Subject: Small robot car chassis for our coding range

Hello,

We sell electronics sets online to schools and home learners, and need a two-wheel drive robot car chassis. Learners add their own controller, motor driver and sensors. We expect to sell 20,000 a year.

Ready to run, it should fit within 250 x 180 x 75 mm and weigh no more than 300 g without cells. It carries 0.5 kg, centred between the drive axle and the rear, at 0.5 m/s or more on a smooth indoor floor, and climbs a 1 in 10 ramp. It must turn on the spot inside a 350 mm circle and have 15 mm of clearance between the drive wheels. Learners should be able to see the drives and wiring from above.

Power is 6 V from four AA cells. Our holders have two M3 screws, 30 to 45 mm apart, and come packed separately. The motor driver is a 43 x 43 mm board with screw terminals. It sits between the drive wheels, and the leads must reach any side of it. Learners also add a slotted light barrier to each side, with a body of 13 x 6 mm and a 5 mm slot, to measure that wheel's travel in steps of 12 mm or less.

Most returns of such cars have three causes: gears stripped when a wheel is blocked, leads torn off the motors, and cells connected backwards. So a wheel blocked for five seconds at full power must strip nothing, a lead must stand a 10 N pull, and the cells must connect only one way round. One switch must cut both drives. A broken drive must be exchangeable with hand tools and no soldering.

The chassis travels by parcel, so in its carton it must survive a 0.8 m drop onto any face.

Materials, processes and suppliers are up to you.

Kind regards,
Product manager, learning sets

---

## What half a kilo and a ramp ask of each wheel

At the mass limit, the car weighs 0.30 + 0.11 (cells) + 0.50 = 0.91 kg, or 8.9 N. I assume a rolling drag of 4%.

- Level floor: 8.9 × 0.04 = 0.36 N. On two 66 mm wheels that is 0.006 N m each.
- 1 in 10 ramp: 8.9 × 0.14 = 1.25 N, or 0.021 N m each.
- Load over the axle: about 4 N on each wheel.
- Blocked wheel: the motor's full stall torque goes through the gears. This case sizes the teeth.

## Choosing what drives, steers and carries

| Choice | Taken | Alternative | Why it loses |
|---|---|---|---|
| Steering | two driven wheels, trailing caster | four driven wheels | two more gearmotors and wheels, less the caster, add about 90 g: 340 g |
| | | steered axle | a 100 mm wheelbase at 35° needs a circle of over 420 mm |
| Reduction | 1:48 | 1:120 | 80 rpm gives 0.28 m/s |
| | | 1:24 | half the torque: 0.013 N m lasting, 0.021 needed |
| Wheel | 66 mm | 55 mm | leaves 14.3 mm under the brackets |
| Deck | 3 mm clear acrylic | 1 mm steel | about 154 g against 70 g: 334 g in all, and opaque |

The deck lies directly on the two gearboxes, so its load doesn't hang on the brackets. Four T brackets hold it down, with their heads on the deck and their stems bolted to the gearboxes. The deck is 99 mm wide beside the tyres and flares to 147 mm ahead of them. Each wheel runs 1 mm outside the screw heads, which makes the car 160.4 mm wide.

## A gear train meant to outlast its motor

A 130-size brushed motor turns at 9,600 rpm on 6 V, so the wheel runs free at 200 rpm, or 0.69 m/s. I expect 0.078 N m at stall and take a third of that, 0.026 N m, as lasting. The ramp needs 0.021 N m.

The motor's current and speed allow a stronger stall: (6 − 0.8) V / 1,005 rad/s × 1.3 A = 6.7 mN m at the rotor. Times 48, with about 70% efficiency, that is 0.23 N m at the wheel. I size the train for this.

Four meshes, 8:24, 9:36, 10:20 and 10:20, fit on two axes 11.25 mm apart. The first is a crown gear, which turns the drive through a right angle so that the motor lies along the car. The last two meshes use module 0.75. The final tooth force is 0.23 / 0.0075 = 31 N. Near its tip, it bends the lay gear's tooth by 6 × 31 × 1.5 / (2.9 × 1.31²) = about 56 MPa. Acetal yields at about 65 MPa.

The output shaft is two acetal ends on a steel rod. The inboard end carries the encoder disc, the outboard end the wheel, and the idler turns freely on the rod between them. The bearings are plain holes in the shells. With 4 N on the wheel, the outer one carries 4 × 37.2 / 17.8 = 8.4 N on 5.4 × 1.6 mm, or about 1 MPa.

Beyond the rod, the flatted acetal shaft stands alone. With the wheel's load 18.1 mm out and a section modulus of 10 mm³, 4 N gives 7 MPa, and it yields at about 36 N. This is the weakest point in the load path.

Apart from which tag takes the red lead, left and right gearmotors are identical, one turned over, so one set of moulds serves both.

## A caster that follows either way

The 25 mm wheel trails its swivel by 13.5 mm. Eighteen 3 mm balls run on a 9 mm radius between two pressed races. The wheel pushes up outside that ring, so the kingpin's head must hold the fork's opposite side. At 7 N on the caster this takes 7 × 4.5 / 13.75 = 2.3 N. Standoffs of 12 mm level the deck.

## Pieces, and what each process asks of them

| Pieces | Material | Process and its demands |
|---|---|---|
| Deck, T brackets | acrylic | laser-cut; flat, with play in the slots for sheet thickness |
| Gearbox shells, rims, encoder discs | ABS | injection moulded; drafted walls, and two slides for the rim's tyre seat |
| Gears, motor pinion, shaft ends | acetal | injection moulded; gates kept clear of passing teeth |
| Motor strap | TPU | injection moulded 1.2 mm short, so that it pulls when hooked on |
| Tyres | TPE | injection moulded on a mandrel, then peeled off it |
| Caster wheel | PP | injection moulded; cored from one side |
| Output rod | steel C45 | cold headed; second square trimmed |
| Kingpin | steel C10C | cold headed, zinc plated, tail riveted |
| Caster plate, fork | steel DC01 | pressed from 1 mm sheet |

Bought parts are the motors, gear pins, balls, caster axle, standoffs, screws, nuts, switch, fuse, leads, ferrules, supply plugs and hot-melt.

## Leads that stay on

Each motor lead is bonded to the motor with hot-melt, so a pull doesn't reach its solder tag. The leads rise behind the motors through 4.8 mm holes and run forward past the driver board. Their ferrules have 2.3 mm collars, which pass back through the holes. The holder connects by a keyed plug, and its positive lead runs through a resettable fuse and the rocker switch. A second plug of the same kind feeds the driver, since two loose ferrules could be swapped. If holder and driver change places, plus still meets plus.

The encoder disc has 20 slots: 207 mm of wheel travel / 20 = 10.4 mm a step. A cross-shaped opening above each disc takes the light barrier.

## Building it, and changing a drive

1. Press the pin into the inner shell, stack the greased gears, and close and screw the outer shell.
2. Press the pinion on the motor, seat the motor, hook on the strap and push on the disc. Solder on the leads and bond them with hot-melt.
3. Rivet the caster's swivel, screw on the standoffs, then rivet in the wheel.
4. Hang the inner brackets through the deck, offer up the gearmotors, add the outer brackets and bolt through.
5. Fit the caster and switch, solder the fuse to the switch, finish the wiring and push on the wheels.

To change a drive, pull off the wheel, free the leads at the driver, undo two screws and lower the gearmotor with its leads on.

## Check against the brief

- **Size:** met by the bare chassis. 218.5 mm long with the caster trailing, 160.4 wide, 66 high. The 75 mm limit leaves 27.5 mm above the deck for the holder and the raised driver, whose heights the buyer must name.
- **Mass:** met by estimate, 250 g, if holder and driver, not counted here, add no more than 50 g.
- **Payload of 0.5 kg:** met where the brief centres it: under 4 N on each wheel gives at most 7 MPa in the shaft, against about 65. With cells fitted, I estimate that the car tips onto its nose if the load sits more than about 30 mm ahead of the axle.
- **0.5 m/s loaded:** about 0.62 by calculation, with 0.12 V lost in the fuse; to be tested. The motors need 0.5 / 0.69 × 5.2 V + 0.3 A × 4 Ω = about 5 V, so driver and cells may lose 0.9 V. Many bipolar drivers lose more, so a suitable one has to be agreed with the buyer.
- **Ramp:** 0.021 N m needed, 0.026 available; to be tested, since the lasting torque is assumed.
- **Turning circle:** met, 280 mm.
- **Clearance:** met, 19.7 mm under the brackets.
- **View from above:** met by the clear deck.
- **Holder screws:** met, 26 to 48 mm apart.
- **Leads to the driver:** met; they end beyond the board's far edge. Seating the board over fitted light barriers is missed: it overlaps them by 6 mm a side and must stand on spacers. These have to be worked out from the barrier's height and the board's hole spacing, which the brief doesn't give, so the model has none.
- **Travel step and light barrier:** step met, 10.4 mm; fixing missed. The opening takes the barrier's body, but the model has no fixing for it. That has to be worked out from the barrier's height and fixing holes, which the buyer must name.
- **Blocked wheel:** 56 MPa against 65 is a thin margin, without the jolt of stopping the rotor; to be tested. If teeth yield, the last mesh must be wider than 2.9 mm.
- **10 N lead pull:** to be tested. The red supply leads aren't bonded as the motor leads are, so a pull on a plug reaches the solder at the fuse or the switch. Before release, each needs a dab of hot-melt where it passes through the deck; the model has none there.
- **Cells one way round:** missed until holder and driver suit the chassis. Both supply plugs are keyed, where ferrules at the driver's screw terminals would leave only colours to guide the learner. Before release, holder and driver must each come with the matching half already wired on, which adds a wiring job before packing; without its half, a driver gets no supply. The holder also needs contacts that a reversed cell can't touch. All this has to be agreed with the buyer, and none of it is in the model.
- **One switch for both drives:** met. With both motors stalled it carries its full 3 A rating. A short would exceed that, so a resettable fuse sits between plug and switch, on the switch's tab and clear of the acrylic, as it gets hot when it opens. It holds 1.2 A. With 0.2 A idle and 1.5 A stalled for each motor, the ramp takes 2 × (0.2 + 1.3 × 0.021 / 0.078) = 1.1 A. That is a thin margin, which a warm room and the learner's electronics make thinner. The fuse opens at 2.7 A, after a delay that should let the motors start, and at about 0.2 Ω it costs them 0.2 V on the ramp. To be tested: that it carries the ramp's current when warm and with the electronics on, and passes both motors' starting current, yet opens before a short or a lasting stall overheats the leads. Electronics that draw 0.1 A use up the margin; the fuse must then hold more, with switch, plugs and leads rated to match.
- **Drive exchange:** met; no soldering.
- **Parcel drop:** to be tested, with the wheels packed off their shafts. The acrylic is brittle at its slots, and a hard push on a wheel can bend the plastic shaft. Padding that keeps blows off deck and shafts is still to be designed.
- **20,000 a year:** suits the moulds and press tools chosen; not costed.

The nuts are fitted dry, because thread lock would craze the acrylic. They may need retightening.

design.py (build123d, millimetres) builds the pieces and their assembly, and ends with product, the parts list, where each made piece names the folder of its shop programs. Its other words: bodies: what moves as one, the first standing still; joins: how the copies of a body hold; joints: a tree, each at 0 in the pose drawn; couples: gears, screws, belts and cables; rolls: how it runs on the floor; cables: drawn only; order: each copy with the way it comes from, and how far; show: about six seconds of the product at work; set: formed after fitting; along: threaded on before the wire is fixed; yearly: how many are made in a year; spec: the ratings, loads, sizes and flows of such a product; drives: what moves each axis; tools: tool points with their payload. Part 1 of 2:

FILE: design.py
"""Two-wheel drive robot car chassis: acrylic deck, two 1:48 gearmotors with wheels and encoder discs, swivel caster, switch.

x runs from the drive axle toward the caster, z up from the floor. The nose points to -x, so the left wheel is at -y.
"""
import math
from collections import namedtuple

from build123d import *


# ---- Shop practice
DRAFT, CORE_DRAFT = 1, 0.6  # degrees, on moulded walls and on bosses and core pins
SOCKET_PLAY, CRUSH, CRUSH_RIB_R = 0.04, 0.1, 0.3  # a push-on socket clears its shaft, and a rib on each flat is crushed by so much
KNURL_TEETH, LEAD_IN = 10, 0.3  # ridges of a straight knurl on a 2 mm shaft; chamfer where a pin or shaft enters
END_PLAY = 0.15  # between neighbours on a gear axis
M3, M3_CLEAR = 3, 3.3

# ---- Deck; features are given for +y and mirrored
DECK_T, DECK_W, WING_W = 3, 99, 147
NOSE_X, DECK_L, WING_X = -78.5, 210, -43.5
NOSE_R, NOSE_ANGLE, TAIL_R = 147, 18.5, 120
TAIL_CORNER_R, WING_CORNER_R = 6, 0.8
SPARE_D, WIRE_HOLE_D, ROUND_D, ROUND_X = 3.2, 4.8, 19, -48
SPARE_HOLES = [(-75, 7), (-67, 47), (-63.3, 53), (-59.6, 59), (-60.5, 25), (-48.5, 53), (-35.5, 42), (-29, 40), (-22.5, 24.5), (-15, 0), (0, 0), (15, 0),
               (40.5, 45.5), (46, 45.5), (56.5, 45.5), (70.5, 45.5), (113, 19.5), (118, 45), (124, 27), (126, 6.5)]
NOSE_WIRE_HOLE, SWITCH_WIRE_HOLE, MOTOR_WIRE_HOLE = (-17, 33.5), (32, 14.5), (62.5, 37.5)
SENSOR_SLOT_W, SENSOR_SLOT_X, SENSOR_SLOT_L = 3, -66.5, 66
WING_SLOT = (-65.5, 38), (-50, 64.5)
WINDOW_L, WINDOW_W, WINDOW_PITCH, WINDOWS = 8, 4, 8, 3
FRONT_WINDOWS, REAR_WINDOWS = (-43.5, 33), (85, 40)
CROSS_Y, CROSS_BAR, CROSS_STEM = 22, (20, 6.5), (7, 14)  # takes the disc and a slotted light barrier
HOLDER_SLOT, HOLDER_SLOT_L, HOLDER_SLOT_W = (67.5, 18.5), 14, 4  # for the screws of a 4 x AA holder
SWITCH_X, SWITCH_CUT, SWITCH_NOTCHES = 29.5, (13.7, 8.7), (14.5, 5)  # KCD11 rocker cut-out, notched for its snap wedges
TAB_PLAY = 0.4

# ---- T bracket and encoder disc
BRACKET_T, STEM_W, HEAD_W, HEAD_H, STEM_END, BRACKET_R = 2.5, 10, 15.5, 5, 4.5, 1
BRACKET_SET = 0.8  # its holes are this much longer than wide, to set the head down on any sheet
DISC_D, DISC_T, DISC_SET_BACK = 24, 2.5, 0.5
DISC_SLOTS, DISC_SLOT_R, DISC_SLOT = 20, 9, (3, 1.2)

# ---- Gearbox, TT size. Its frame: x toward the motor, z outboard along the output shaft, z = 0 where the shells meet
BOX_W, BOX_FRONT, BOX_REAR, BOX_R, WALL = 23, -11.2, 25.8, 5, 1.3
INNER_DEPTH, OUTER_DEPTH, BOX_EDGE = 10.1, 8.7, 0.4
NECK_D, NECK_END, BULKHEAD_X, MOTOR_X = 22.6, 37.5, 24.9, 26.4
MOUNT_X, MOUNT_PITCH, MOUNT_D, BOSS_D = 20.5, 17.5, 3.1, 5
SHELL_SCREW_AT, SHELL_SCREW_D, SHELL_SCREW_L, SHELL_SCREW_HEAD = (23, 5.2), 1.7, 14, (3.2, 1.4)
SHELL_SCREW_CLEAR, SHELL_SCREW_PILOT, SHELL_SCREW_SINK = 1.85, 1.2, (3.5, 1.6)
FRONT_PEG, REAR_PEG, PEG_D, PEG_H, POST_D, PEG_PLAY = (-8.2, 8.5), (24, 9.3), 1.5, 2, 3.6, 0.2
TAB_L, TAB_W, TAB_T, TAB_HOLE = 5.2, 5, 2.6, 2.8
HOOK_X, HOOK_L, HOOK_W, HOOK_H, HOOK_LAND = 31.5, 4, 4, 1.7, 1.2
PIN_BOSS_D, PIN_BOSS_H, SHAFT_RING_D, SHAFT_RING_H = 4.2, 2, 7.4, 0.3
PIN_D, PIN_L, PIN_KNURL_L, PIN_KNURL_RISE, PIN_PLAY = 2, 18, 2, 0.1, 0.05
PIN_FLOOR = -11  # the pin is pressed home to this floor, and then reaches 2.9 into the outer shell
SHAFT_D, SHAFT_FLATS, SHAFT_OUT, SHAFT_BORE, SHAFT_PLAY, JOURNAL_OUT = 5.4, 3.7, 9, 1.8, 0.15, 0.8  # TT motor shaft
ROD_D, ROD_A, ROD_SQUARE_L, ROD_TIGHT, SHAFT_HUB_D = 3, 2.2, 5, 0.02, 7  # round under the idler, square at both ends
ROD_L = INNER_DEPTH + OUTER_DEPTH + 2 * JOURNAL_OUT  # it runs through both bearings and bottoms in both sockets, so that the idler stays free
STRAP_T, STRAP_W, STRAP_TIP, STRAP_RING_D, STRAP_WINDOW, STRAP_SPAN = 1.3, 10.5, 28.5, 14.5, (6, 5.5), (15.8, 17.5, 17.7)  # spans at cap, neck's end and tip
STRAP_STRETCH, STRAP_R = (0.6, 0.6), 1.8  # moulded so much short at the end cap and at the hooks, it hugs the cap and pulls with about 11 N

# ---- Gear train, 8:24, 9:36, 10:20, 10:20 = 1:48, greased, as are the journals in the shells
# Its frame is the gearbox's turned over, z inboard: the two slow stages lie in the deeper shell, and the rod takes their torque out to the wheel.
# The tips are long, so that every mesh keeps a contact ratio over 1.1 with all plays taken up. The slow stages are coarse, to bear a stalled motor.
Gear = namedtuple("Gear", "teeth module pressure_angle shift tip_d root_d undercut")
MOTOR_PINION, CROWN_TEETH = Gear(8, 0.5, 20, 0.4, 5.3, 3.1, True), 24
FAST_PINION, FAST_WHEEL = Gear(9, 0.5, 20, 0.45, 5.85, 3.45, True), Gear(36, 0.5, 20, -0.45, 18.8, 16.3, False)
SLOW_PINION, SLOW_WHEEL = Gear(10, 0.75, 25, 0.15, 9.2, 5.8, False), Gear(20, 0.75, 25, -0.15, 16.4, 12.9, False)
PIN_X = SLOW_WHEEL.module * (SLOW_PINION.teeth + SLOW_WHEEL.teeth) / 2
BACKLASH, BORE_PLAY, ROOT_FILLET = 0.1, 0.1, 0.3  # the fillet in modules
CROWN_D, CROWN_TIP, CROWN_ROOT, CROWN_HUB_TOP, CROWN_FOOT = 14.8, -1.65, -2.8, -1, -4.1  # its foot runs on the outer shell's boss, where the mesh pushes it
IDLER_FOOT, IDLER_FACE = -0.2, 2.2
LAY_FOOT, LAY_FACE = 3.4, 1.7  # its wheel overhangs the motor pinion, 0.6 clear at the end of its float
OUTPUT_FOOT, OUTPUT_FACE = 5.6, 2.9
CROWN_TOP, IDLER_TOP, LAY_TOP = LAY_FOOT - END_PLAY, OUTPUT_FOOT - END_PLAY, OUTPUT_FOOT + OUTPUT_FACE
GATE_R, GATE_WELL_D, GATE_WELL_DEPTH = 4.7, 2.2, 0.6  # a well in each spur wheel keeps its gate's stub below the face
MOTOR_PINION_L, MOTOR_PINION_END, MOTOR_PINION_GRIP, MOTOR_KNURL_RISE = 5.4, 0.8, 0.01, 0.05  # fit and fine knurl together stretch its thin wall by under 1%

# ---- Motor, size 130. Its frame: the shaft points to +z, the can's front is z = 0, the tags lie at +y
CAN_D, CAN_FLATS, CAN_L, CAN_T, CAN_R, CAN_BOSS, CRADLE_PLAY = 20.1, 15.1, 20, 0.5, 1.2, (6.1, 1.6), 0.15
CAP_L, CAP_WALL, CAP_BOSS, CAP_R = 5, 1, (10, 2.3), 1.5
CAP_KEY, CAP_GROOVE = (4.6, 1.8), (2.4, 0.9)  # width and length of the cap's keys in the can's notches; width and depth of the grooves along them
MOTOR_SHAFT_D, MOTOR_SHAFT_OUT, MOTOR_SHAFT_L, MOTOR_BORE = 2, 9.2, 37, 2.04
MAGNET_BORE, MAGNET_L, MAGNET_W, CORE_Z = 13.4, 13, 12, -9.5
CORE_D, CORE_L, CORE_HUB_D, POLE_W, SHOE_T, POLE_GAP, POLES = 12.8, 8.5, 4.4, 2, 1, 1.8, 3
COIL_R, COIL_T, COMMUTATOR_D, COMMUTATOR_L, ROTOR_PLAY = (2.4, 4.4), 1.9, 4, 6, 0.1
BRUSH_T, BRUSH_W, BRUSH_Z, TAG_REACH, TAG_EYE = 0.3, 2.6, -21.7, 8.2, 1.2

# ---- Wheel. Its frame: z outboard, z = 0 in the middle of the tread; depths count from the outer face
WHEEL_D, WHEEL_W, WHEEL_GAP = 66, 26, 1
RIM_D, FLANGE_T, SEAT_D, BARREL_BORE, LIP_BORE = 52, 1.3, 49, 46.4, 48.6
LEDGE_BORE, LEDGE_DEPTH, SPOKE_BACK = 41.4, 3.2, 4.5
SPOKES, SPOKE_TIP_R, SPOKE_TIP_W, SPOKE_FLARE, SPOKE_ROOT_R, SPOKE_DRAFT, SPOKE_DEPTHS = 5, 21.8, 5.8, 6, 5.5, 6, (0.8, 1.8)
SPOKE_EDGE, DIMPLE_R, DIMPLE_D = 0.7, 14, 1.6
BOWL_D, BOWL_FLOOR_D, BOWL_DEPTH, BOWL_WALL, HUB_CAP_D, HUB_CAP_DEPTH = 18, 14.6, 6, 1.5, 9.6, 2.5
STUD_R, STUD_D, STUD_H = 6.2, 1.4, 1.8
RIB_T, RIB_DEPTHS, WHEEL_HUB_D, SOCKET_L, HUB_CORE_D = 1.3, (10, 15), 8.2, 7, 3.3
CROWN_DROP, TREAD_W, SIDEWALL_D, TYRE_WALL, BEAD_W, TYRE_STRETCH = 0.5, 21, 61, 2.4, 2.5, 1.5
BLOCKS, CROSS_GROOVE, CHEVRON = 30, (1.3, 1), (2.2, 4.6)  # groove width and depth; the V's reach and half width
RING_GROOVES, RING_PITCH, RING_GROOVE = 6, 3.1, (1, 0.7)

# ---- Caster, one inch. Its frame: z = 0 on top of the plate, the wheel trails toward +x
CASTER_X, CASTER_HOLES, CASTER_HOLE_D, CASTER_T = 114, (23, 29), 3.6, 1
PLATE_CORNER_R, PLATE_WAIST = 4.2, 32.6
RACE_R, RACE_FLANK, GROOVE_R, FORM_R, BALL_D, BALLS, BALL_Z = 9, 30, 1.7, 1, 3, 18, -3.3
PLATE_CENTRE_R, PLATE_VALLEY_R, PLATE_DISH_R = 5.6, 11.6, 14
FORK_TOP, FORK_D, FORK_W, FORK_NECK_R, SKIRT_Z, SKIRT_END, FORK_BACK, LEG_R = -4.1, 26.8, 19, 2.5, -7.6, -3, 12.5, 4.4
TRAIL, AXLE_D, AXLE_HOLE, AXLE_HEAD, AXLE_ROLL, AXLE_BORE = 13.5, 4, 4.2, (6.5, 1.2), (6.5, 1), (2.8, 3)
KINGPIN_D, KINGPIN_HEAD, KINGPIN_TAIL_D, KINGPIN_SET, KINGPIN_DISH, KINGPIN_PLAY = 6, (9.5, 1.8), 4.5, (7, 1), (4.6, 0.5), 0.4
ROLLER_D, ROLLER_W, ROLLER_CROWN, ROLLER_WALL, ROLLER_DISH, ROLLER_HUB, ROLLER_BORE, ROLLER_RIBS = 25, 13.5, 1.8, 2.6, 0.4, (8.4, 16.4), 4.2, 6
STANDOFF_L, STANDOFF_AF = 12, 4.7

# ---- Screws (ISO 7045), nuts (ISO 4032), switch (KCD11), leads (24 AWG), ferrules (DIN 46228-4) and supply plug (JST RCY)
LONG_SCREW_L, DECK_SCREW_L, CASTER_SCREW_L, PAN_HEAD, NUT_AF, NUT_H = 28, 8, 6, (5.6, 2.4), 5.5, 2.4
SWITCH_RIM, SWITCH_BODY, ROCKER_TILT, SWITCH_TABS, SWITCH_TAB = (15, 10.5, 1.5), (13.4, 8.4, 9), 11, (-5.5, 0), (0.6, 2.8, 6)
LEAD_D, LEAD_BEND, LEAD_PITCH, DAB_D, DAB_L = 1.2, 4, 1.3, 3.8, 6
MOTOR_LEAD_RUN, SUPPLY_LEAD_RUN = 95, 55  # from their holes forward; they reach every side of a 43 x 43 bridge ahead of the switch
FERRULE_D, FERRULE_L, FERRULE_WALL, COLLAR_D, COLLAR_L, FERRULE_PITCH = 1.1, 6, 0.15, 2.3, 4.5, 3
PLUG, PLUG_NOSE, PLUG_PITCH, PLUG_RUN = (6, 6.2, 3), (8, 5, 2.4), 2.5, 12
FUSE, FUSE_END = (21, 5.2, 0.8), (6, 4, 0.2)  # strap fuse over all, and each of its nickel ends

# ---- Places
AXLE_Z = WHEEL_D / 2
DECK_Z = AXLE_Z + BOX_W / 2
DECK_TOP = DECK_Z + DECK_T
CASTER_Z = DECK_Z - STANDOFF_L
ROLLER_Z = ROLLER_D / 2 - CASTER_Z
BOX_Y = 29.5  # the gearboxes' inner faces
JOINT_Y = BOX_Y + INNER_DEPTH
WHEEL_OFFSET = OUTER_DEPTH + BRACKET_T + PAN_HEAD[1] + WHEEL_GAP + WHEEL_W / 2
HUB_OUT = WHEEL_OFFSET - WHEEL_W / 2 - (OUTER_DEPTH + SHAFT_OUT - SOCKET_L)  # the shaft's tip stops on the socket's floor
STRAP_BACK = MOTOR_X + CAN_L + CAP_L - STRAP_STRETCH[0]
ON_TAG = TAG_REACH - BRUSH_W / 2, CAN_FLATS / 2 + BRUSH_T + LEAD_D / 2  # where a lead lies, across the motor
WHEEL_TURNS, CASTER_TURN = (42, 275), -54

UP, DOWN = (Align.CENTER, Align.CENTER, Align.MIN), (Align.CENTER, Align.CENTER, Align.MAX)


def tan(degrees):
    return math.tan(math.radians(degrees))


def polar(r, degrees):
    return r * math.cos(math.radians(degrees)), r * math.sin(math.radians(degrees))


def both_sides(*points):
    """The points, and their mirror images across y = 0."""
    return [(x, side * y) for x, y in points for side in ((1, -1) if y else (1,))]


def level(z):
    return Plane.XY.offset(z)


def flatted(d, flats):
    """A circle with two flats that face +y and -y."""
    with BuildSketch(mode=Mode.PRIVATE) as outline:
        Circle(d / 2)
        Rectangle(d + 1, flats, mode=Mode.INTERSECT)
    return outline.sketch


def knurl(d, rise, z):
    """The ridges of a straight knurl on a shaft of that diameter, at height z."""
    with BuildSketch(level(z), mode=Mode.PRIVATE) as ridges:
        with PolarLocations(d / 2 - rise, KNURL_TEETH):
            RegularPolygon(2 * rise, 4)
    return ridges.sketch


def half_section(*corners):
    """A face in the XZ plane, to be revolved about z, from corners (r, z) or (r, z, fillet radius)."""
    with BuildSketch(Plane.XZ, mode=Mode.PRIVATE) as outline:
        with BuildLine():
            Polyline(*[corner[:2] for corner in corners], close=True)
        make_face()
        for r, z, radius in (corner for corner in corners if len(corner) == 3):
            fillet(outline.vertices().sort_by_distance((r, z, 0))[0], radius)
    return outline.sketch


# ---------------------------------------------------------------- Deck, brackets, discs

def make_deck():
    tail_x, nose_centre = NOSE_X + DECK_L, NOSE_X + NOSE_R
    tail_end = tail_x - TAIL_R + math.sqrt(TAIL_R**2 - (DECK_W / 2) ** 2)
    outer_face = JOINT_Y + OUTER_DEPTH
    with BuildPart() as deck:
        with BuildSketch() as plan:
            with BuildLine():
                nose = CenterArc((nose_centre, 0), NOSE_R, 180, -NOSE_ANGLE)
                TangentArc(nose @ 1, (WING_X, WING_W / 2), tangent=nose % 1)
                Polyline((WING_X, WING_W / 2), (WING_X, DECK_W / 2), (tail_end, DECK_W / 2))
                RadiusArc((tail_end, DECK_W / 2), (tail_x, 0), TAIL_R)
                mirror(about=Plane.XZ)
            make_face()
            fillet([v for v in plan.vertices() if abs(v.X - tail_end) < 0.01], TAIL_CORNER_R)
            fillet([v for v in plan.vertices() if abs(v.X - WING_X) < 0.01], WING_CORNER_R)
        extrude(amount=DECK_T)
        with BuildSketch():
            with Locations((ROUND_X, 0)):
                Circle(ROUND_D / 2)
            with Locations(*both_sides(*SPARE_HOLES)):
                Circle(SPARE_D / 2)
            with Locations(*both_sides(NOSE_WIRE_HOLE, SWITCH_WIRE_HOLE, MOTOR_WIRE_HOLE)):
                Circle(WIRE_HOLE_D / 2)
            with Locations((CASTER_X, 0)), GridLocations(*CASTER_HOLES, 2, 2):
                Circle(M3_CLEAR / 2)
            with Locations((SENSOR_SLOT_X, 0)):
                SlotOverall(SENSOR_SLOT_L, SENSOR_SLOT_W, rotation=90)
            for start, end in zip(*map(both_sides, WING_SLOT)):
                SlotCenterPoint((Vector(start) + Vector(end)) / 2, end, SENSOR_SLOT_W)
            with Locations(*both_sides(FRONT_WINDOWS)), GridLocations(0, WINDOW_PITCH, 1, WINDOWS):
                Rectangle(WINDOW_L, WINDOW_W)
            with Locations(*both_sides(REAR_WINDOWS)), GridLocations(WINDOW_PITCH, 0, WINDOWS, 1):
                Rectangle(WINDOW_W, WINDOW_L)
            with Locations(*both_sides((0, CROSS_Y))):
                Rectangle(*CROSS_BAR)
                Rectangle(*CROSS_STEM)
            with Locations(*both_sides(HOLDER_SLOT)):
                SlotOverall(HOLDER_SLOT_L, HOLDER_SLOT_W, rotation=90)
            with Locations((SWITCH_X, 0)):
                Rectangle(*SWITCH_CUT)
                Rectangle(*SWITCH_NOTCHES)
            # slots for the inner brackets and edge notches for the outer ones, with play, so that the screws bend no bracket
            with Locations(*both_sides((MOUNT_X, BOX_Y - BRACKET_T / 2), (MOUNT_X, outer_face + BRACKET_T / 2))):
                Rectangle(STEM_W + TAB_PLAY, BRACKET_T + TAB_PLAY)
        extrude(amount=DECK_T, mode=Mode.SUBTRACT)
    return deck.part


def make_motor_bracket():
    shoulder, foot = DECK_TOP - AXLE_Z, -MOUNT_PITCH / 2 - STEM_END
    with BuildPart() as bracket:
        with BuildSketch() as outline:
            with Locations((0, (shoulder + foot) / 2)):
                Rectangle(STEM_W, shoulder - foot)
            with Locations((0, shoulder + HEAD_H / 2)):
                Rectangle(HEAD_W, HEAD_H)
            rows = outline.vertices().group_by(Axis.Y)
            fillet(rows[0] + rows[-1], BRACKET_R)
            with GridLocations(0, MOUNT_PITCH, 1, 2):
                SlotCenterToCenter(BRACKET_SET, M3_CLEAR, rotation=90, mode=Mode.SUBTRACT)
        extrude(amount=BRACKET_T)
    return bracket.part


def make_encoder_disc():
    with BuildPart() as disc:
        with BuildSketch():
            Circle(DISC_D / 2)
            with PolarLocations(DISC_SLOT_R, DISC_SLOTS, 180 / DISC_SLOTS):
                RectangleRounded(*DISC_SLOT, 0.3, mode=Mode.SUBTRACT)
        extrude(amount=DISC_T, taper=DRAFT)
        extrude(shaft_socket(DISC_SET_BACK, 0), DISC_T, taper=-CORE_DRAFT, mode=Mode.SUBTRACT)
    return disc.part


# ---------------------------------------------------------------- Gearbox shells

def cored_hole(d, depth):
    """A hole from a shell's joint face, drafted down to d at that depth."""
    with BuildPart(mode=Mode.PRIVATE) as hole:
        Cone(d / 2, d / 2 + depth * tan(CORE_DRAFT), depth, align=DOWN)
    return hole.part


def gear_room(depth, grown=0):
    """The hollow of a shell, from the joint face down to its floor."""
    with BuildPart(mode=Mode.PRIVATE) as room:
        with BuildSketch() as plan:
            with Locations(((BOX_FRONT + WALL + BULKHEAD_X) / 2, 0)):
                Rectangle(BULKHEAD_X - BOX_FRONT - WALL + 2 * grown, BOX_W - 2 * WALL + 2 * grown)
            fillet(plan.vertices().group_by(Axis.X)[0], BOX_R - WALL + grown)
        extrude(amount=WALL - depth - grown, taper=DRAFT)
    return room.part


def shell(depth):
    """What both shells share: tray, motor neck, strap hook, posts and bosses. The joint face is z = 0, the outside lies below."""
    height, screw_x, screw_y = depth - WALL / 2, *SHELL_SCREW_AT
    with BuildPart(mode=Mode.PRIVATE) as cradle:  # for a 130 motor, which seats on the bulkhead
        with BuildSketch(Plane.YZ.offset(BULKHEAD_X)):
            add(flatted(CAN_D + CRADLE_PLAY, CAN_FLATS + CRADLE_PLAY))
        extrude(amount=CAN_L)
        split(bisect_by=Plane(origin=(MOTOR_X, 0, CAN_R - CAN_FLATS / 2), z_dir=(1, 0, tan(CORE_DRAFT))))
    with BuildPart(mode=Mode.PRIVATE) as half:
        with BuildSketch() as plan:
            with Locations(((BOX_FRONT + BOX_REAR) / 2, 0)):
                Rectangle(BOX_REAR - BOX_FRONT, BOX_W)
            fillet(plan.vertices().group_by(Axis.X)[0], BOX_R)
        extrude(amount=-depth, taper=DRAFT)
        fillet([e for e in half.faces().sort_by(Axis.Z)[0].edges() if e.center().X < BOX_REAR - 1], BOX_EDGE)
        with BuildSketch(Plane.YZ.offset(BULKHEAD_X)):
            add(flatted(NECK_D, 2 * OUTER_DEPTH))
            Rectangle(NECK_D, NECK_D, align=(Align.CENTER, Align.MAX), mode=Mode.INTERSECT)
        extrude(amount=NECK_END - BULKHEAD_X)
        with BuildSketch(Plane.XZ):  # draft on the neck's end
            Polygon((NECK_END, 0), (NECK_END - depth * tan(DRAFT), -depth), (NECK_END + 1, -depth), (NECK_END + 1, 0), align=None)
        extrude(amount=BOX_W, both=True, mode=Mode.SUBTRACT)
        with BuildSketch(Plane.XZ):  # strap hook, with its lead-in toward the motor
            with Locations((HOOK_X, -OUTER_DEPTH)):
                Polygon((0, 0), (0, -HOOK_H), (HOOK_LAND, -HOOK_H), (HOOK_L, 0), align=None)
        extrude(amount=HOOK_W / 2, both=True)
        add(gear_room(depth), mode=Mode.SUBTRACT)
        for at, d in ((FRONT_PEG, POST_D), ((MOUNT_X, MOUNT_PITCH / 2), BOSS_D), (SHELL_SCREW_AT, BOSS_D)):  # posts for the pegs, bosses for the screws
            with Locations(*both_sides(at)):
                Cone(d / 2 + height * tan(CORE_DRAFT), d / 2, height, align=DOWN)
        with BuildSketch(level(-height)):  # the bosses are tied into the rear corners
            with Locations(*both_sides(((screw_x + BOX_REAR) / 2 - 0.9, (screw_y + BOX_W / 2) / 2 - 0.3))):
                Rectangle(BOX_REAR - screw_x + 1, BOX_W / 2 - screw_y - 0.6)
        extrude(amount=height, taper=CORE_DRAFT)
        add(cradle.part, mode=Mode.SUBTRACT)
        with BuildSketch(Plane.YZ.offset(BULKHEAD_X - 1)):
            Circle(CAN_BOSS[0] / 2 + 0.02)
        extrude(amount=CAN_L, mode=Mode.SUBTRACT)
        with Locations(*both_sides((MOUNT_X, MOUNT_PITCH / 2))):
            add(cored_hole(MOUNT_D, depth), mode=Mode.SUBTRACT)
        with BuildSketch(level(-depth)):  # ring round the shaft's bearing
            Circle(SHAFT_RING_D / 2)
        extrude(amount=-SHAFT_RING_H, taper=30)
        Hole((SHAFT_D + SHAFT_PLAY) / 2)
        chamfer(half.edges().filter_by(GeomType.CIRCLE).filter_by(lambda e: (e.arc_center - Vector(0, 0, WALL - depth)).length < 0.01), LEAD_IN / 2)
    return half.part


def make_inner_shell():
    (sink_d, sink_depth), pin_mouth = SHELL_SCREW_SINK, -LAY_TOP - END_PLAY
    with BuildPart() as inner:
        add(shell(INNER_DEPTH))
        with BuildSketch():  # nose tab
            with Locations((BOX_FRONT - TAB_L / 2 + WALL / 4, 0)):
                RectangleRounded(TAB_L + WALL / 2, TAB_W, 0.4)
            with Locations((BOX_FRONT - TAB_L / 2, 0)):
                Circle(TAB_HOLE / 2, mode=Mode.SUBTRACT)
        extrude(amount=-TAB_T, taper=DRAFT)
        with BuildSketch():
            with Locations(*both_sides(FRONT_PEG, REAR_PEG)):
                Circle(PEG_D / 2)
        extrude(amount=PEG_H)
        chamfer(inner.edges().group_by(Axis.Z)[-1], 0.3)
        for start, height in ((-INNER_DEPTH, -PIN_BOSS_H), (WALL - INNER_DEPTH, INNER_DEPTH - WALL + pin_mouth)):
            with BuildSketch(level(start)):  # the gear pin's boss, outside and inside
                with Locations((PIN_X, 0)):
                    Circle(PIN_BOSS_D / 2)
            extrude(amount=height, taper=DRAFT)
        fillet(inner.edges().group_by(Axis.Z)[0], BOX_EDGE)
        with Locations((PIN_X, 0, pin_mouth)):
            CounterSinkHole(PIN_D / 2, PIN_D / 2 + LEAD_IN / 2, pin_mouth - PIN_FLOOR, 60)
        with Locations(*both_sides(SHELL_SCREW_AT)):
            add(cored_hole(SHELL_SCREW_CLEAR, INNER_DEPTH), mode=Mode.SUBTRACT)
            with Locations((0, 0, -INNER_DEPTH)):
                Cylinder(sink_d / 2, sink_depth, align=UP, mode=Mode.SUBTRACT)
    return inner.part


def make_outer_shell():
    boss_h = OUTER_DEPTH - WALL + CROWN_FOOT
    with BuildPart() as outer:
        add(shell(OUTER_DEPTH))
        with BuildSketch(level(WALL - OUTER_DEPTH)):  # the boss that takes the gear pin's tip and the crown's thrust
            with Locations((PIN_X, 0)):
                Circle(PIN_BOSS_D / 2)
        extrude(amount=boss_h, taper=DRAFT)
        with Locations((PIN_X, 0, CROWN_FOOT)):
            CounterSinkHole((PIN_D + PIN_PLAY) / 2, PIN_D / 2 + LEAD_IN, boss_h, 60)
        with Locations(*both_sides(FRONT_PEG, REAR_PEG)):
            add(cored_hole(PEG_D + PEG_PLAY / 4, OUTER_DEPTH - WALL), mode=Mode.SUBTRACT)
        with Locations(*both_sides(SHELL_SCREW_AT)):
            add(cored_hole(SHELL_SCREW_PILOT, OUTER_DEPTH), mode=Mode.SUBTRACT)
    return outer.part


def strap_leg():
    """The inner face of one leg, (x, z) from its tip: along the neck, then in to the end cap."""
    return [(x, span / 2) for x, span in zip((STRAP_TIP, NECK_END, STRAP_BACK), reversed(STRAP_SPAN))]


def make_motor_strap():
    """Stretched round the motor's end cap, it pulls the can against the bulkhead. In the gearbox's frame."""
    back, leg = STRAP_BACK, strap_leg()
    outside = [(x + STRAP_T * (x == back), z + STRAP_T) for x, z in leg]
    with BuildPart() as strap:
        with BuildSketch(Plane.XZ) as side:
            Polygon(*[(x, -z) for x, z in outside], *reversed(outside), align=None)
            fillet(side.vertices().group_by(Axis.X)[-1], STRAP_R + STRAP_T)
            with BuildSketch(mode=Mode.SUBTRACT) as inside:
                Polygon(*[(x, -z) for x, z in leg], *reversed(leg), align=None)
                fillet(inside.vertices().group_by(Axis.X)[-1], STRAP_R)
        extrude(amount=STRAP_W / 2, both=True)
        fillet(strap.edges().filter_by(Axis.Z).group_by(Axis.X)[0], 2 * STRAP_T)
        with BuildSketch(Plane.YZ.offset(back)):
            Circle(STRAP_RING_D / 2)
        extrude(amount=STRAP_T)
        with BuildSketch(Plane.YZ.offset(back)):
            Circle(CAP_BOSS[0] / 2 + 0.1)
        extrude(amount=STRAP_T, mode=Mode.SUBTRACT)
        with BuildSketch():  # windows for the hooks
            with Locations((HOOK_X + STRAP_STRETCH[1] + STRAP_WINDOW[0] / 2, 0)):
                RectangleRounded(*STRAP_WINDOW, 0.6)
        extrude(amount=BOX_W, both=True, mode=Mode.SUBTRACT)
    return strap.part


# ---------------------------------------------------------------- Gears; each stands at its height in the train, a tooth on +x

def base_radius(gear):
    return gear.module * gear.teeth / 2 * math.cos(math.radians(gear.pressure_angle))


def half_tooth(gear, r):
    """Half the angle, in degrees, that an involute tooth takes at radius r."""
    alpha = math.radians(gear.pressure_angle)
    thickness = gear.module * (math.pi / 2 + 2 * gear.shift * math.tan(alpha)) - BACKLASH / 2
    at_r = math.acos(min(base_radius(gear) / r, 1))
    return math.degrees(thickness / (gear.module * gear.teeth) + math.tan(alpha) - alpha - math.tan(at_r) + at_r)


def spur(gear, z):
    """The outline of a spur gear at height z. Under the base circle a tooth keeps its thickness, or narrows if it is undercut."""
    base, tip, root = base_radius(gear), gear.tip_d / 2, gear.root_d / 2
    flank = [polar(r, half_tooth(gear, r)) for r in (base, (base + tip) / 2, tip)]
    foot = polar(root / 2, half_tooth(gear, base)) if gear.undercut else (root / 2, flank[0][1])
    with BuildSketch(mode=Mode.PRIVATE) as tooth:
        with BuildLine():
            Polyline((foot[0], 0), foot, flank[0])
            ThreePointArc(*flank)
            mirror(about=Plane.XZ)
            Line(flank[2], (flank[2][0], -flank[2][1]))
        make_face()
    with BuildSketch(level(z), mode=Mode.PRIVATE) as outline:
        Circle(root)
        with PolarLocations(0, gear.teeth):
            add(tooth.sketch)
        fillet([v for v in outline.vertices() if math.hypot(v.X, v.Y) < root + 0.01], ROOT_FILLET * gear.module)
    return outline.sketch


def crown_gap(r):
    """The section, at radius r, of the gap that the motor pinion's tooth needs in the crown."""
    rolling_r = r * MOTOR_PINION.teeth / CROWN_TEETH
    slope = math.tan(math.acos(base_radius(MOTOR_PINION) / rolling_r))
    half = rolling_r * math.radians(half_tooth(MOTOR_PINION, rolling_r)) + BACKLASH / 2
    low, high = (half + (rolling_r + z) * slope for z in (CROWN_ROOT, CROWN_TIP + 0.02))
    with BuildSketch(Plane.YZ.offset(r), mode=Mode.PRIVATE) as gap:
        Polygon((-max(low, 0.1), CROWN_ROOT), (max(low, 0.1), CROWN_ROOT), (high, CROWN_TIP + 0.02), (-high, CROWN_TIP + 0.02), align=None)
    return gap.sketch


def gate_well(z):
    """The well, in a wheel's face at height z, on whose floor it is gated."""
    with BuildPart(mode=Mode.PRIVATE) as well:
        with Locations((GATE_R, 0, z)):
            Cone(GATE_WELL_D / 2, GATE_WELL_D / 2 - GATE_WELL_DEPTH * tan(20), GATE_WELL_DEPTH, align=UP)
    return well.part


def make_motor_pinion():
    """A cap: it is pressed on until the shaft's tip meets its closed end."""
    with BuildPart() as pinion:
        extrude(spur(MOTOR_PINION, MOTOR_PINION_L), -MOTOR_PINION_L)
        with Locations(Location((0, 0, 0), (180, 0, 0))):
            CounterSinkHole((MOTOR_SHAFT_D - MOTOR_PINION_GRIP) / 2, MOTOR_SHAFT_D / 2 + LEAD_IN / 3, MOTOR_PINION_L - MOTOR_PINION_END, 40)
    return pinion.part


def make_crown_gear():
    inner_r, outer_r, hub_r, web = MOTOR_PINION.module * CROWN_TEETH / 2, CROWN_D / 2, FAST_PINION.tip_d / 2 + 0.05, CROWN_ROOT - 0.1
    with BuildPart(mode=Mode.PRIVATE) as gap:
        loft([crown_gap(inner_r - 0.15), crown_gap(outer_r + 0.05)], ruled=True)
    with BuildPart() as crown:
        revolve(half_section((0, CROWN_FOOT), (outer_r, CROWN_FOOT), (outer_r, CROWN_TIP - 0.25), (outer_r - 0.6, CROWN_TIP),
                             (inner_r, CROWN_TIP), (inner_r, web), (hub_r + 0.05, web, 0.4), (hub_r, CROWN_HUB_TOP), (0, CROWN_HUB_TOP)), Axis.Z)
        with PolarLocations(0, CROWN_TEETH):
            add(gap.part, mode=Mode.SUBTRACT)
        extrude(spur(FAST_PINION, CROWN_HUB_TOP), CROWN_TOP - CROWN_HUB_TOP)
        Hole((PIN_D + BORE_PLAY) / 2)
    return crown.part


def compound_gear(wheel, foot, face, top, axle_d):
    """A wheel with a slow pinion on top of it, loose on a round steel axle."""
    with BuildPart(mode=Mode.PRIVATE) as gear:
        extrude(spur(wheel, foot), face)
        extrude(spur(SLOW_PINION, foot + face), top - foot - face)
        with Locations((0, 0, top)):
            CounterSinkHole((axle_d + BORE_PLAY) / 2, (axle_d + BORE_PLAY + LEAD_IN) / 2, counter_sink_angle=90)
        add(gate_well(foot), mode=Mode.SUBTRACT)
    return gear.part


def make_idler_gear():
    return compound_gear(FAST_WHEEL, IDLER_FOOT, IDLER_FACE, IDLER_TOP, ROD_D)


def make_lay_gear():
    return compound_gear(SLOW_WHEEL, LAY_FOOT, LAY_FACE, LAY_TOP, PIN_D)


def shaft_taper(from_tip):
    """How much the drafted output shaft is under its full size, that far from its tip."""
    return 2 * (SHAFT_OUT - JOURNAL_OUT - from_tip) * tan(CORE_DRAFT)


def shaft_socket(from_tip, z):
    """The outline, at height z, that grips the output shaft that far from its tip."""
    d, flats = SHAFT_D - shaft_taper(from_tip), SHAFT_FLATS - shaft_taper(from_tip)
    with BuildSketch(level(z), mode=Mode.PRIVATE) as socket:
        add(flatted(d + SOCKET_PLAY, flats + SOCKET_PLAY))
        with GridLocations(0, flats + 2 * (CRUSH_RIB_R - CRUSH), 1, 2):
            Circle(CRUSH_RIB_R, mode=Mode.SUBTRACT)
    return socket.sketch


def rod_socket(mouth, floor):
    """The room for one end of the rod: round from its mouth, then led in to the square."""
    r, a, square = (ROD_D - ROD_TIGHT) / 2, ROD_A - ROD_TIGHT, floor - ROD_SQUARE_L + 0.1
    with BuildPart(mode=Mode.PRIVATE) as socket:
        for z, width in ((mouth, 2 * ROD_D), (square, ROD_A + 2 * LEAD_IN), (square + LEAD_IN, a), (floor, a)):
            with BuildSketch(level(z)):
                Rectangle(width, width)
        loft(ruled=True)
        revolve(half_section((0, mouth), (r + LEAD_IN / 2, mouth), (r, mouth + LEAD_IN), (r, floor), (0, floor)), Axis.Z, mode=Mode.INTERSECT)
    return socket.part


def output_shaft(foot, depth):
    """Hub with its thrust face, journal and flatted end, from foot out through a shell of that depth, with a socket for the rod."""
    collar, journal, end = depth - WALL - END_PLAY, depth + JOURNAL_OUT, depth + SHAFT_OUT
    root_r, tip_r, tip_flat = (SHAFT_D - shaft_taper(end - collar)) / 2, (SHAFT_D - shaft_taper(0.4)) / 2, (SHAFT_FLATS - shaft_taper(0.4)) / 2
    with BuildPart(mode=Mode.PRIVATE) as shaft:
        revolve(half_section((0, foot), (SHAFT_HUB_D / 2 - (collar - foot) * tan(DRAFT), foot), (SHAFT_HUB_D / 2, collar), (root_r, collar),
                             (tip_r, end - 0.4), (tip_r - 0.3, end), (SHAFT_BORE / 2, end),
                             (SHAFT_BORE / 2 - (end - journal) * tan(CORE_DRAFT), journal), (0, journal)), Axis.Z)
        with BuildSketch(Plane.YZ):
            Polygon((SHAFT_FLATS / 2, journal), (SHAFT_D, journal), (SHAFT_D, end), (tip_flat - 0.2, end), (tip_flat, end - 0.4), align=None)
            mirror(about=Plane.YZ)
        extrude(amount=SHAFT_D, both=True, mode=Mode.SUBTRACT)
        add(rod_socket(foot, journal), mode=Mode.SUBTRACT)
    return shaft.part


def make_output_gear():
    """Its shaft stands inboard and carries the encoder disc."""
    with BuildPart() as gear:
        extrude(spur(SLOW_WHEEL, OUTPUT_FOOT), OUTPUT_FACE)
        Hole(SHAFT_D / 2)
        add(output_shaft(OUTPUT_FOOT, INNER_DEPTH))
        add(gate_well(OUTPUT_FOOT), mode=Mode.SUBTRACT)
    return gear.part


def make_shaft_end():
    """It stands outboard and carries the wheel. In the gearbox's frame."""
    with BuildPart() as end:
        add(output_shaft(END_PLAY - IDLER_FOOT, OUTER_DEPTH))
    return end.part


def make_output_rod():
    """The same either way round: a journal for the idler between two squares."""
    with BuildPart() as rod:
        Cylinder(ROD_D / 2, ROD_L, align=UP)
        chamfer(rod.edges().filter_by(GeomType.CIRCLE), LEAD_IN)
        with BuildSketch(level(0), level(ROD_L - ROD_SQUARE_L)):
            Rectangle(2 * ROD_D, 2 * ROD_D)
            Rectangle(ROD_A, ROD_A, mode=Mode.SUBTRACT)
        extrude(amount=ROD_SQUARE_L, mode=Mode.SUBTRACT)
    return rod.part


# ---------------------------------------------------------------- Wheel

def spoke_star():
    """The five spokes where they are widest, at their back."""
    half_gap = 180 / SPOKES
    valley_r = (SPOKE_TIP_W / 2 + SPOKE_TIP_R * tan(SPOKE_FLARE)) / (polar(1, half_gap)[1] + polar(1, half_gap)[0] * tan(SPOKE_FLARE))
    corners = [Vector(corner).rotate(Axis.Z, 2 * half_gap * k) for k in range(SPOKES)
               for corner in ((SPOKE_TIP_R, -SPOKE_TIP_W / 2), (SPOKE_TIP_R, SPOKE_TIP_W / 2), polar(valley_r, half_gap))]
    with BuildSketch(level(WHEEL_W / 2 - SPOKE_BACK), mode=Mode.PRIVATE) as star:
        Polygon(*corners, align=None)
        fillet([v for v in star.vertices() if math.hypot(v.X, v.Y) < SPOKE_TIP_R], SPOKE_ROOT_R)
    return star.sketch


def make_rim():
    face = WHEEL_W / 2
    back, hub_end, bowl_floor = face - SPOKE_BACK, -face - HUB_OUT, face - BOWL_DEPTH
    rim_r, seat_r, bore_r, hub_r = RIM_D / 2, SEAT_D / 2, BARREL_BORE / 2, WHEEL_HUB_D / 2
    top_bore = bore_r - (back + face) * tan(DRAFT)
    with BuildPart(mode=Mode.PRIVATE) as spokes:
        extrude(spoke_star(), SPOKE_BACK, taper=SPOKE_DRAFT)
        revolve(half_section((BOWL_D / 2, face - SPOKE_DEPTHS[0]), (rim_r, face - SPOKE_DEPTHS[1]), (rim_r, back), (0, back), (0, face - SPOKE_DEPTHS[0])), Axis.Z, mode=Mode.INTERSECT)
        fillet([e for e in spokes.edges() if e.bounding_box().min.Z > back + 1 and BOWL_D / 2 + 1 < math.hypot(e.center().X, e.center().Y) < LEDGE_BORE / 2], SPOKE_EDGE)
        with Locations((0, 0, face - SPOKE_DEPTHS[0] + DIMPLE_D / 2 - 0.2)), PolarLocations(DIMPLE_R, SPOKES):
            Sphere(DIMPLE_D * 0.6 + 0.1, mode=Mode.SUBTRACT)
    with BuildPart(mode=Mode.PRIVATE) as ribs:  # one behind each spoke
        with BuildSketch(level(back)):
            with PolarLocations((hub_r + bore_r) / 2, SPOKES):
                Rectangle(bore_r - hub_r + 0.6, RIB_T)
        extrude(amount=SPOKE_BACK - RIB_DEPTHS[1], taper=DRAFT)
        revolve(half_section((0, back), (0, face - RIB_DEPTHS[0]), (BOWL_D / 2, face - RIB_DEPTHS[0]), (seat_r, face - RIB_DEPTHS[1]), (seat_r, back)), Axis.Z, mode=Mode.INTERSECT)
    with BuildPart() as rim:
        # barrel with its two flanges, the outer lip and the ledge that the spokes stand on
        revolve(half_section((bore_r, -face, 0.4), (rim_r, -face, 0.4), (rim_r, FLANGE_T - face - 0.1), (seat_r, FLANGE_T - face), (seat_r, face - FLANGE_T),
                             (rim_r, face - FLANGE_T + 0.1), (rim_r, face, 0.6), (LIP_BORE / 2, face, 0.8), (bore_r, face - FLANGE_T), (top_bore, face - LEDGE_DEPTH, 0.6),
                             (LEDGE_BORE / 2 + 0.1, face - LEDGE_DEPTH), (LEDGE_BORE / 2, back), (top_bore, back)), Axis.Z)
        add(spokes.part)
        add(ribs.part)
        # hub, and the back of the bowl round its cap
        revolve(half_section((0, hub_end), (hub_r, hub_end, 0.4), (hub_r + (bowl_floor - hub_end) * tan(DRAFT), bowl_floor - BOWL_WALL),
                             (BOWL_FLOOR_D / 2 + BOWL_WALL - 0.3, bowl_floor - BOWL_WALL, 1.5), (BOWL_D / 2 + 0.6, back), (0, back)), Axis.Z)
        revolve(half_section((HUB_CAP_D / 2 + 0.15, bowl_floor), (BOWL_FLOOR_D / 2, bowl_floor, 0.8), (BOWL_D / 2 + 0.2, face), (0, face),
                             (0, face - HUB_CAP_DEPTH), (HUB_CAP_D / 2, face - HUB_CAP_DEPTH, 0.6)), Axis.Z, mode=Mode.SUBTRACT)
        with BuildSketch(level(bowl_floor)):  # mock wheel studs
            with PolarLocations(STUD_R - STUD_D / 2, SPOKES):
                SlotCenterToCenter(STUD_D, STUD_D)
        extrude(amount=STUD_H, taper=3 * DRAFT)
        # socket for the TT shaft, with its lead-in; the hub is cored out behind it
        extrude(shaft_socket(SOCKET_L, hub_end), SOCKET_L, taper=CORE_DRAFT, mode=Mode.SUBTRACT)
        with BuildSketch(level(hub_end)):
            add(flatted(SHAFT_D + 0.6, SHAFT_FLATS + 0.6))
        extrude(amount=1, taper=30, mode=Mode.SUBTRACT)
        with BuildSketch(level(hub_end + SOCKET_L)):
            Circle(HUB_CORE_D / 2)
        extrude(amount=back - hub_end - SOCKET_L, taper=CORE_DRAFT, mode=Mode.SUBTRACT)
    return rim.part


def under_tread(depth):
    """All that lies deeper than depth under the tread."""
    r, half = WHEEL_D / 2 - depth, WHEEL_W / 2 + 1
    edge = r - CROWN_DROP * (half - CHEVRON[1]) / (TREAD_W / 2 - CHEVRON[1])
    with BuildPart(mode=Mode.PRIVATE) as body:
        revolve(half_section((0, -half), (edge, -half), (r, -CHEVRON[1]), (r, CHEVRON[1]), (edge, half), (0, half)), Axis.Z)
    return body.part


def make_tyre():
    r, side, bead_r = WHEEL_D / 2, WHEEL_W / 2, (SEAT_D - TYRE_STRETCH) / 2
    (groove_w, groove_depth), (reach, v_half) = CROSS_GROOVE, CHEVRON
    with BuildPart(mode=Mode.PRIVATE) as cross_groove:
        with BuildSketch(Plane.YZ.offset(SIDEWALL_D / 2)):
            path = [(0, -side), (0, -v_half), (-reach, 0), (0, v_half), (0, side)]
            Polygon(*[(y + groove_w / 2, z) for y, z in path], *[(y - groove_w / 2, z) for y, z in reversed(path)], align=None)
        extrude(amount=r - SIDEWALL_D / 2 + 1)
        add(under_tread(groove_depth), mode=Mode.SUBTRACT)
    with BuildPart(mode=Mode.PRIVATE) as ring_grooves:
        with Locations(*[(0, 0, RING_PITCH * (k - (RING_GROOVES - 1) / 2)) for k in range(RING_GROOVES)]):
            Cylinder(r + 1, RING_GROOVE[0])
        add(under_tread(RING_GROOVE[1]), mode=Mode.SUBTRACT)
    with BuildPart() as tyre:
        with BuildSketch(Plane.XZ):  # a hollow casing whose beads sit behind the rim's flanges
            with BuildLine():
                Line((r, 0), (r, v_half))
                crown = TangentArc((r, v_half), (r - CROWN_DROP, TREAD_W / 2), tangent=(0, 1))
                TangentArc(crown @ 1, (SIDEWALL_D / 2, side), tangent=crown % 1)
                bead = Polyline((SIDEWALL_D / 2, side), (RIM_D / 2 + 0.5, side), (RIM_D / 2, side - 0.5), (RIM_D / 2, side - FLANGE_T + 0.1), (bead_r, side - FLANGE_T),
                                (bead_r, side - FLANGE_T - BEAD_W), (RIM_D / 2, side - FLANGE_T - BEAD_W), (SIDEWALL_D / 2 - TYRE_WALL / 2, side - TYRE_WALL))
                Line((r - TYRE_WALL, 0), (r - TYRE_WALL, v_half))
                lining = TangentArc((r - TYRE_WALL, v_half), (r - TYRE_WALL - CROWN_DROP, TREAD_W / 2 - 0.5), tangent=(0, 1))
                TangentArc(lining @ 1, bead @ 1, tangent=lining % 1)
                mirror(about=Plane.XZ)
            make_face()
        revolve(axis=Axis.Z)
        add(ring_grooves.part, mode=Mode.SUBTRACT)
        with PolarLocations(0, BLOCKS, 180 / BLOCKS):
            add(cross_groove.part, mode=Mode.SUBTRACT)
    return tyre.part


# ---------------------------------------------------------------- Caster

def race_corner(way):
    """Where the flanks of a race meet, on the sheet's middle plane: above the balls (way 1) or below them (-1)."""
    middle_r = GROOVE_R + CASTER_T / 2
    return RACE_R, BALL_Z + way * (BALL_D / 2 + CASTER_T / 2 + middle_r * (1 / math.cos(math.radians(RACE_FLANK)) - 1)), middle_r


def sheet_face(middle, way):
    """The upper (way 1) or lower (-1) face of a pressed sheet, from the corners (r, z, radius) of its middle plane."""
    slopes = [0, *(math.atan2(b[1] - a[1], b[0] - a[0]) for a, b in zip(middle, middle[1:])), 0]
    face = []
    for (r, z, *radius), before, after in zip(middle, slopes, slopes[1:]):
        mean, turn = (before + after) / 2, after - before
        reach = way * CASTER_T / 2 / math.cos(turn / 2)
        face.append((r - reach * math.sin(mean), z + reach * math.cos(mean), *[v - math.copysign(CASTER_T / 2, way * turn) for v in radius]))
    return face


def plate_middle(out_to):
    top, bend = race_corner(1), FORM_R + CASTER_T / 2
    centre_z, valley_z = (top[1] - abs(r - RACE_R) * tan(RACE_FLANK) for r in (PLATE_CENTRE_R, PLATE_VALLEY_R))
    return [(0, centre_z), (PLATE_CENTRE_R, centre_z, bend), top, (PLATE_VALLEY_R, valley_z, bend), (PLATE_DISH_R, -CASTER_T / 2, bend), (out_to, -CASTER_T / 2)]


def fork_middle():
    bottom, bend, z = race_corner(-1), FORM_R + CASTER_T / 2, FORK_TOP - CASTER_T / 2
    run = (z - bottom[1]) / tan(RACE_FLANK)
    return [(0, z), (RACE_R - run, z, bend), bottom, (RACE_R + run, z, bend), (FORK_D / 2 - FORM_R - CASTER_T - 0.05, z)]


def plate_outline():
    x, y = (pitch / 2 for pitch in CASTER_HOLES)
    with BuildSketch(mode=Mode.PRIVATE) as outline:
        with BuildLine():
            Line((x + PLATE_CORNER_R, 0), (x + PLATE_CORNER_R, y))
            waist_r = (x**2 + (y - PLATE_WAIST / 2) ** 2 - PLATE_CORNER_R**2) / (2 * (PLATE_CORNER_R + y - PLATE_WAIST / 2))
            ear = CenterArc((x, y), PLATE_CORNER_R, 0, math.degrees(math.atan2(PLATE_WAIST / 2 + waist_r - y, -x)))
            TangentArc(ear @ 1, (0, PLATE_WAIST / 2), tangent=ear % 1)
            mirror(about=Plane.YZ)
            mirror(about=Plane.XZ)
        make_face()
    return outline.sketch


def make_caster_plate():
    middle = plate_middle(max(CASTER_HOLES))
    with BuildPart() as plate:
        revolve(half_section(*sheet_face(middle, -1), *reversed(sheet_face(middle, 1))), Axis.Z)
        extrude(plate_outline(), BALL_D * 2, both=True, mode=Mode.INTERSECT)
        with GridLocations(*CASTER_HOLES, 2, 2):
            Hole(CASTER_HOLE_D / 2)
        Hole(KINGPIN_TAIL_D / 2)
    return plate.part


def fork_cup(inset):
    """The solid that the fork's outer face (inset 0) or inner face (inset CASTER_T) wraps, before it is trimmed."""
    race = sheet_face(fork_middle(), -1 if inset else 1)
    with BuildPart(mode=Mode.PRIVATE) as cup:
        with BuildSketch(level(FORK_TOP - inset)) as plan:
            Circle(FORK_D / 2 - inset)
            Rectangle(2 * TRAIL + inset, FORK_W - 2 * inset, align=(Align.MIN, Align.CENTER))
            fillet([v for v in plan.vertices() if 0 < v.X < TRAIL and abs(v.Y) > 1], FORK_NECK_R + inset)
        extrude(amount=-CASTER_Z)
        fillet([e for e in cup.faces().sort_by(Axis.Z)[-1].edges() if e.center().X < 2 * TRAIL - 1], FORM_R + CASTER_T - inset)
        revolve(half_section(*race, (race[-1][0], 0), (0, 0)), Axis.Z, mode=Mode.SUBTRACT)
    return cup.part


def make_caster_fork():
    with BuildPart() as fork:
        add(fork_cup(0))
        add(fork_cup(CASTER_T), mode=Mode.SUBTRACT)
        with BuildSketch(Plane.XZ) as side:  # a low skirt in front, two legs behind
            with BuildLine():
                skirt, back = Vector(SKIRT_END, SKIRT_Z), Vector(FORK_BACK, FORK_TOP + CASTER_T)
                eye, ends = Vector(TRAIL, ROLLER_Z), []
                for corner, way in ((skirt, 1), (back, -1)):
                    ends.append(eye + (corner - eye).normalized().rotate(Axis.Z, way * math.degrees(math.acos(LEG_R / (corner - eye).length))) * LEG_R)
                Polyline(ends[1], back, (-FORK_D, back.Y), (-FORK_D, SKIRT_Z), skirt, ends[0])
                ThreePointArc(ends[0], eye - Vector(0, LEG_R), ends[1])
            make_face()
            fillet(side.vertices().sort_by_distance(skirt)[0], 2 * LEG_R)
        extrude(amount=FORK_D, both=True, mode=Mode.INTERSECT)
        Hole((KINGPIN_D + KINGPIN_PLAY) / 2)
        with Locations(Plane.XZ), Locations((TRAIL, ROLLER_Z)):
            Cylinder(AXLE_HOLE / 2, FORK_D, mode=Mode.SUBTRACT)
    return fork.part


def kingpin_body():
    """The kingpin's half section, from the middle of its head up to the top of the caster plate."""
    (head_d, head_h), seat, plate_z = KINGPIN_HEAD, FORK_TOP - CASTER_T - KINGPIN_PLAY / 2, plate_middle(PLATE_DISH_R)[0][1]
    return [(0, seat - head_h), (head_d / 2, seat - head_h, 0.5), (head_d / 2, seat), (KINGPIN_D / 2, seat), (KINGPIN_D / 2, plate_z - CASTER_T / 2),
            (KINGPIN_TAIL_D / 2, plate_z - CASTER_T / 2), (KINGPIN_TAIL_D / 2, plate_z + CASTER_T / 2)]


def make_kingpin():
    """A shoulder rivet: its tail is set on the plate, and the fork turns between head and balls."""
    body, (set_d, set_h), (dish_d, dish_depth) = kingpin_body(), KINGPIN_SET, KINGPIN_DISH
    top = body[-1][1]
    with BuildPart() as kingpin:
        revolve(half_section(*body, (set_d / 2, top), (set_d / 2, top + set_h, 0.6), (dish_d / 2, top + set_h, 0.6),
                             (dish_d / 2 - 2 * dish_depth, top + set_h - dish_depth, 1), (0, top + set_h - dish_depth)), Axis.Z)
    return kingpin.part

def make_caster_wheel():
    r, side, (hub_d, hub_l) = ROLLER_D / 2, ROLLER_W / 2, ROLLER_HUB
    inner_r, web, pocket_r = r - ROLLER_CROWN - 1, side - ROLLER_DISH - ROLLER_WALL, r - ROLLER_CROWN / 2 - ROLLER_WALL
    lean = (web + side) * tan(DRAFT)
    with BuildPart(mode=Mode.PRIVATE) as pockets:  # cored out between ribs from its far side
        revolve(half_section((hub_d / 2 + 0.2, -side), (pocket_r, -side), (pocket_r - lean, web, 0.7), (hub_d / 2 + 0.2 + lean, web, 0.7)), Axis.Z)
        with BuildSketch(level(web)):
            with PolarLocations((hub_d / 2 + pocket_r) / 2, ROLLER_RIBS):
                Rectangle(pocket_r - hub_d / 2 + 1, 0.6 * ROLLER_WALL)
        extrude(amount=-web - side, taper=DRAFT, mode=Mode.SUBTRACT)
    with BuildPart() as wheel:
        with BuildSketch(Plane.XZ) as section:
            with BuildLine():
                TangentArc((r, 0), (r - ROLLER_CROWN, side), tangent=(0, 1))
                Polyline((r - ROLLER_CROWN, side), (inner_r, side), (inner_r - ROLLER_DISH, side - ROLLER_DISH), (hub_d / 2, side - ROLLER_DISH), (hub_d / 2 - 0.4, hub_l / 2), (0, hub_l / 2))
                mirror(about=Plane.XZ)
                Line((0, hub_l / 2), (0, -hub_l / 2))
            make_face()
            fillet([v for v in section.vertices() if abs(v.X - r + ROLLER_CROWN) < 0.01], 0.8)
        revolve(axis=Axis.Z)
        add(pockets.part, mode=Mode.SUBTRACT)
        mouth = ROLLER_BORE / 2 + hub_l / 2 * tan(CORE_DRAFT)
        revolve(half_section((0, -hub_l / 2), (mouth, -hub_l / 2), (ROLLER_BORE / 2, 0), (mouth, hub_l / 2), (0, hub_l / 2)), Axis.Z, mode=Mode.SUBTRACT)
    return wheel.part


# ---------------------------------------------------------------- Bought: the 130 motor

def make_motor_can():
    boss_d, boss_h = CAN_BOSS
    with BuildPart() as can:
        extrude(flatted(CAN_D, CAN_FLATS), -CAN_L)
        fillet(can.faces().sort_by(Axis.Z)[-1].edges(), CAN_R)
        Cylinder(boss_d / 2, boss_h, align=UP)
        with BuildPart(mode=Mode.SUBTRACT) as hollow:
            with BuildSketch(level(-CAN_T)):
                add(flatted(CAN_D - 2 * CAN_T, CAN_FLATS - 2 * CAN_T))
            extrude(amount=-CAN_L)
            fillet(hollow.faces().sort_by(Axis.Z)[-1].edges(), CAN_R - CAN_T)
        with Locations((0, 0, boss_h - CAN_T)):
            Cylinder(boss_d / 2 - CAN_T, boss_h, align=DOWN, mode=Mode.SUBTRACT)
        with Locations((0, 0, -CAN_L)):  # notches for the end cap's keys
            Box(2 * CAN_D, *CAP_KEY, align=UP, mode=Mode.SUBTRACT)
        Hole(MOTOR_SHAFT_D / 2 + CAN_T)
    return can.part


def make_motor_bush():
    with BuildPart() as bush:
        with Locations((0, 0, CAN_BOSS[1] - CAN_T)):
            Cylinder(CAN_BOSS[0] / 2 - CAN_T, CAN_BOSS[1] + CAN_T, align=DOWN)
        Hole(MOTOR_BORE / 2)
    return bush.part


def make_motor_magnet():
    with BuildPart() as magnet:
        with BuildSketch(level(CORE_Z)):
            Circle(CAN_D / 2 - CAN_T)
            Circle(MAGNET_BORE / 2, mode=Mode.SUBTRACT)
            Rectangle(CAN_D, MAGNET_W, align=(Align.MIN, Align.CENTER), mode=Mode.INTERSECT)
        extrude(amount=MAGNET_L / 2, both=True)
    return magnet.part


def make_motor_end_cap():
    (boss_d, boss_h), (key_w, key_l), (groove_w, groove_depth) = CAP_BOSS, CAP_KEY, CAP_GROOVE
    with BuildPart() as cap:
        with BuildSketch(level(-CAN_L)):
            add(flatted(CAN_D, CAN_FLATS))
        extrude(amount=-CAP_L)
        fillet(cap.faces().sort_by(Axis.Z)[0].edges(), CAP_R)
        with Locations((0, 0, -CAN_L - CAP_L)):
            Cylinder(boss_d / 2, boss_h, align=DOWN)
        chamfer(cap.edges().group_by(Axis.Z)[0], 0.4)
        with BuildSketch(level(-CAN_L)):  # keys
            Circle(CAN_D / 2)
            Rectangle(CAN_D, key_w, mode=Mode.INTERSECT)
        extrude(amount=key_l)
        with BuildSketch(level(key_l - CAN_L)):
            add(flatted(CAN_D - 2 * (CAP_WALL + groove_depth), CAN_FLATS - 2 * CAP_WALL))
        extrude(amount=CAP_WALL - CAP_L - key_l, mode=Mode.SUBTRACT)
        with Locations((0, CAN_FLATS / 2, BRUSH_Z)), GridLocations(COMMUTATOR_D + BRUSH_T + 0.04, 0, 2, 1):  # slits for the brushes
            Box(BRUSH_T, 3 * CAP_WALL, BRUSH_W, mode=Mode.SUBTRACT)
        with BuildSketch(level(-CAN_L)):  # grooves, in which the can is staked
            with GridLocations(CAN_D, 0, 2, 1):
                RectangleRounded(2 * groove_depth, groove_w, groove_depth / 2)
        extrude(amount=CAP_L, both=True, mode=Mode.SUBTRACT)
        Hole(MOTOR_BORE / 2, MOTOR_SHAFT_L)
    return cap.part


def make_motor_brush():
    """A leaf that bears on the commutator and ends outside in a solder tag."""
    x = COMMUTATOR_D / 2 + 0.02
    with BuildPart() as brush:
        with BuildSketch():
            Polygon((x, -1.5), (x + BRUSH_T, -1.5), (x + BRUSH_T, CAN_FLATS / 2), (TAG_REACH, CAN_FLATS / 2), (TAG_REACH, CAN_FLATS / 2 + BRUSH_T), (x, CAN_FLATS / 2 + BRUSH_T), align=None)
        extrude(amount=BRUSH_W / 2, both=True)
        fillet(brush.edges().filter_by(Axis.Y).group_by(Axis.X)[-1], BRUSH_W / 3)
        with Locations(Location((TAG_REACH - BRUSH_W / 2, CAN_FLATS / 2, 0), (90, 0, 0))):
            Cylinder(TAG_EYE / 2, 1, mode=Mode.SUBTRACT)
    return brush.part
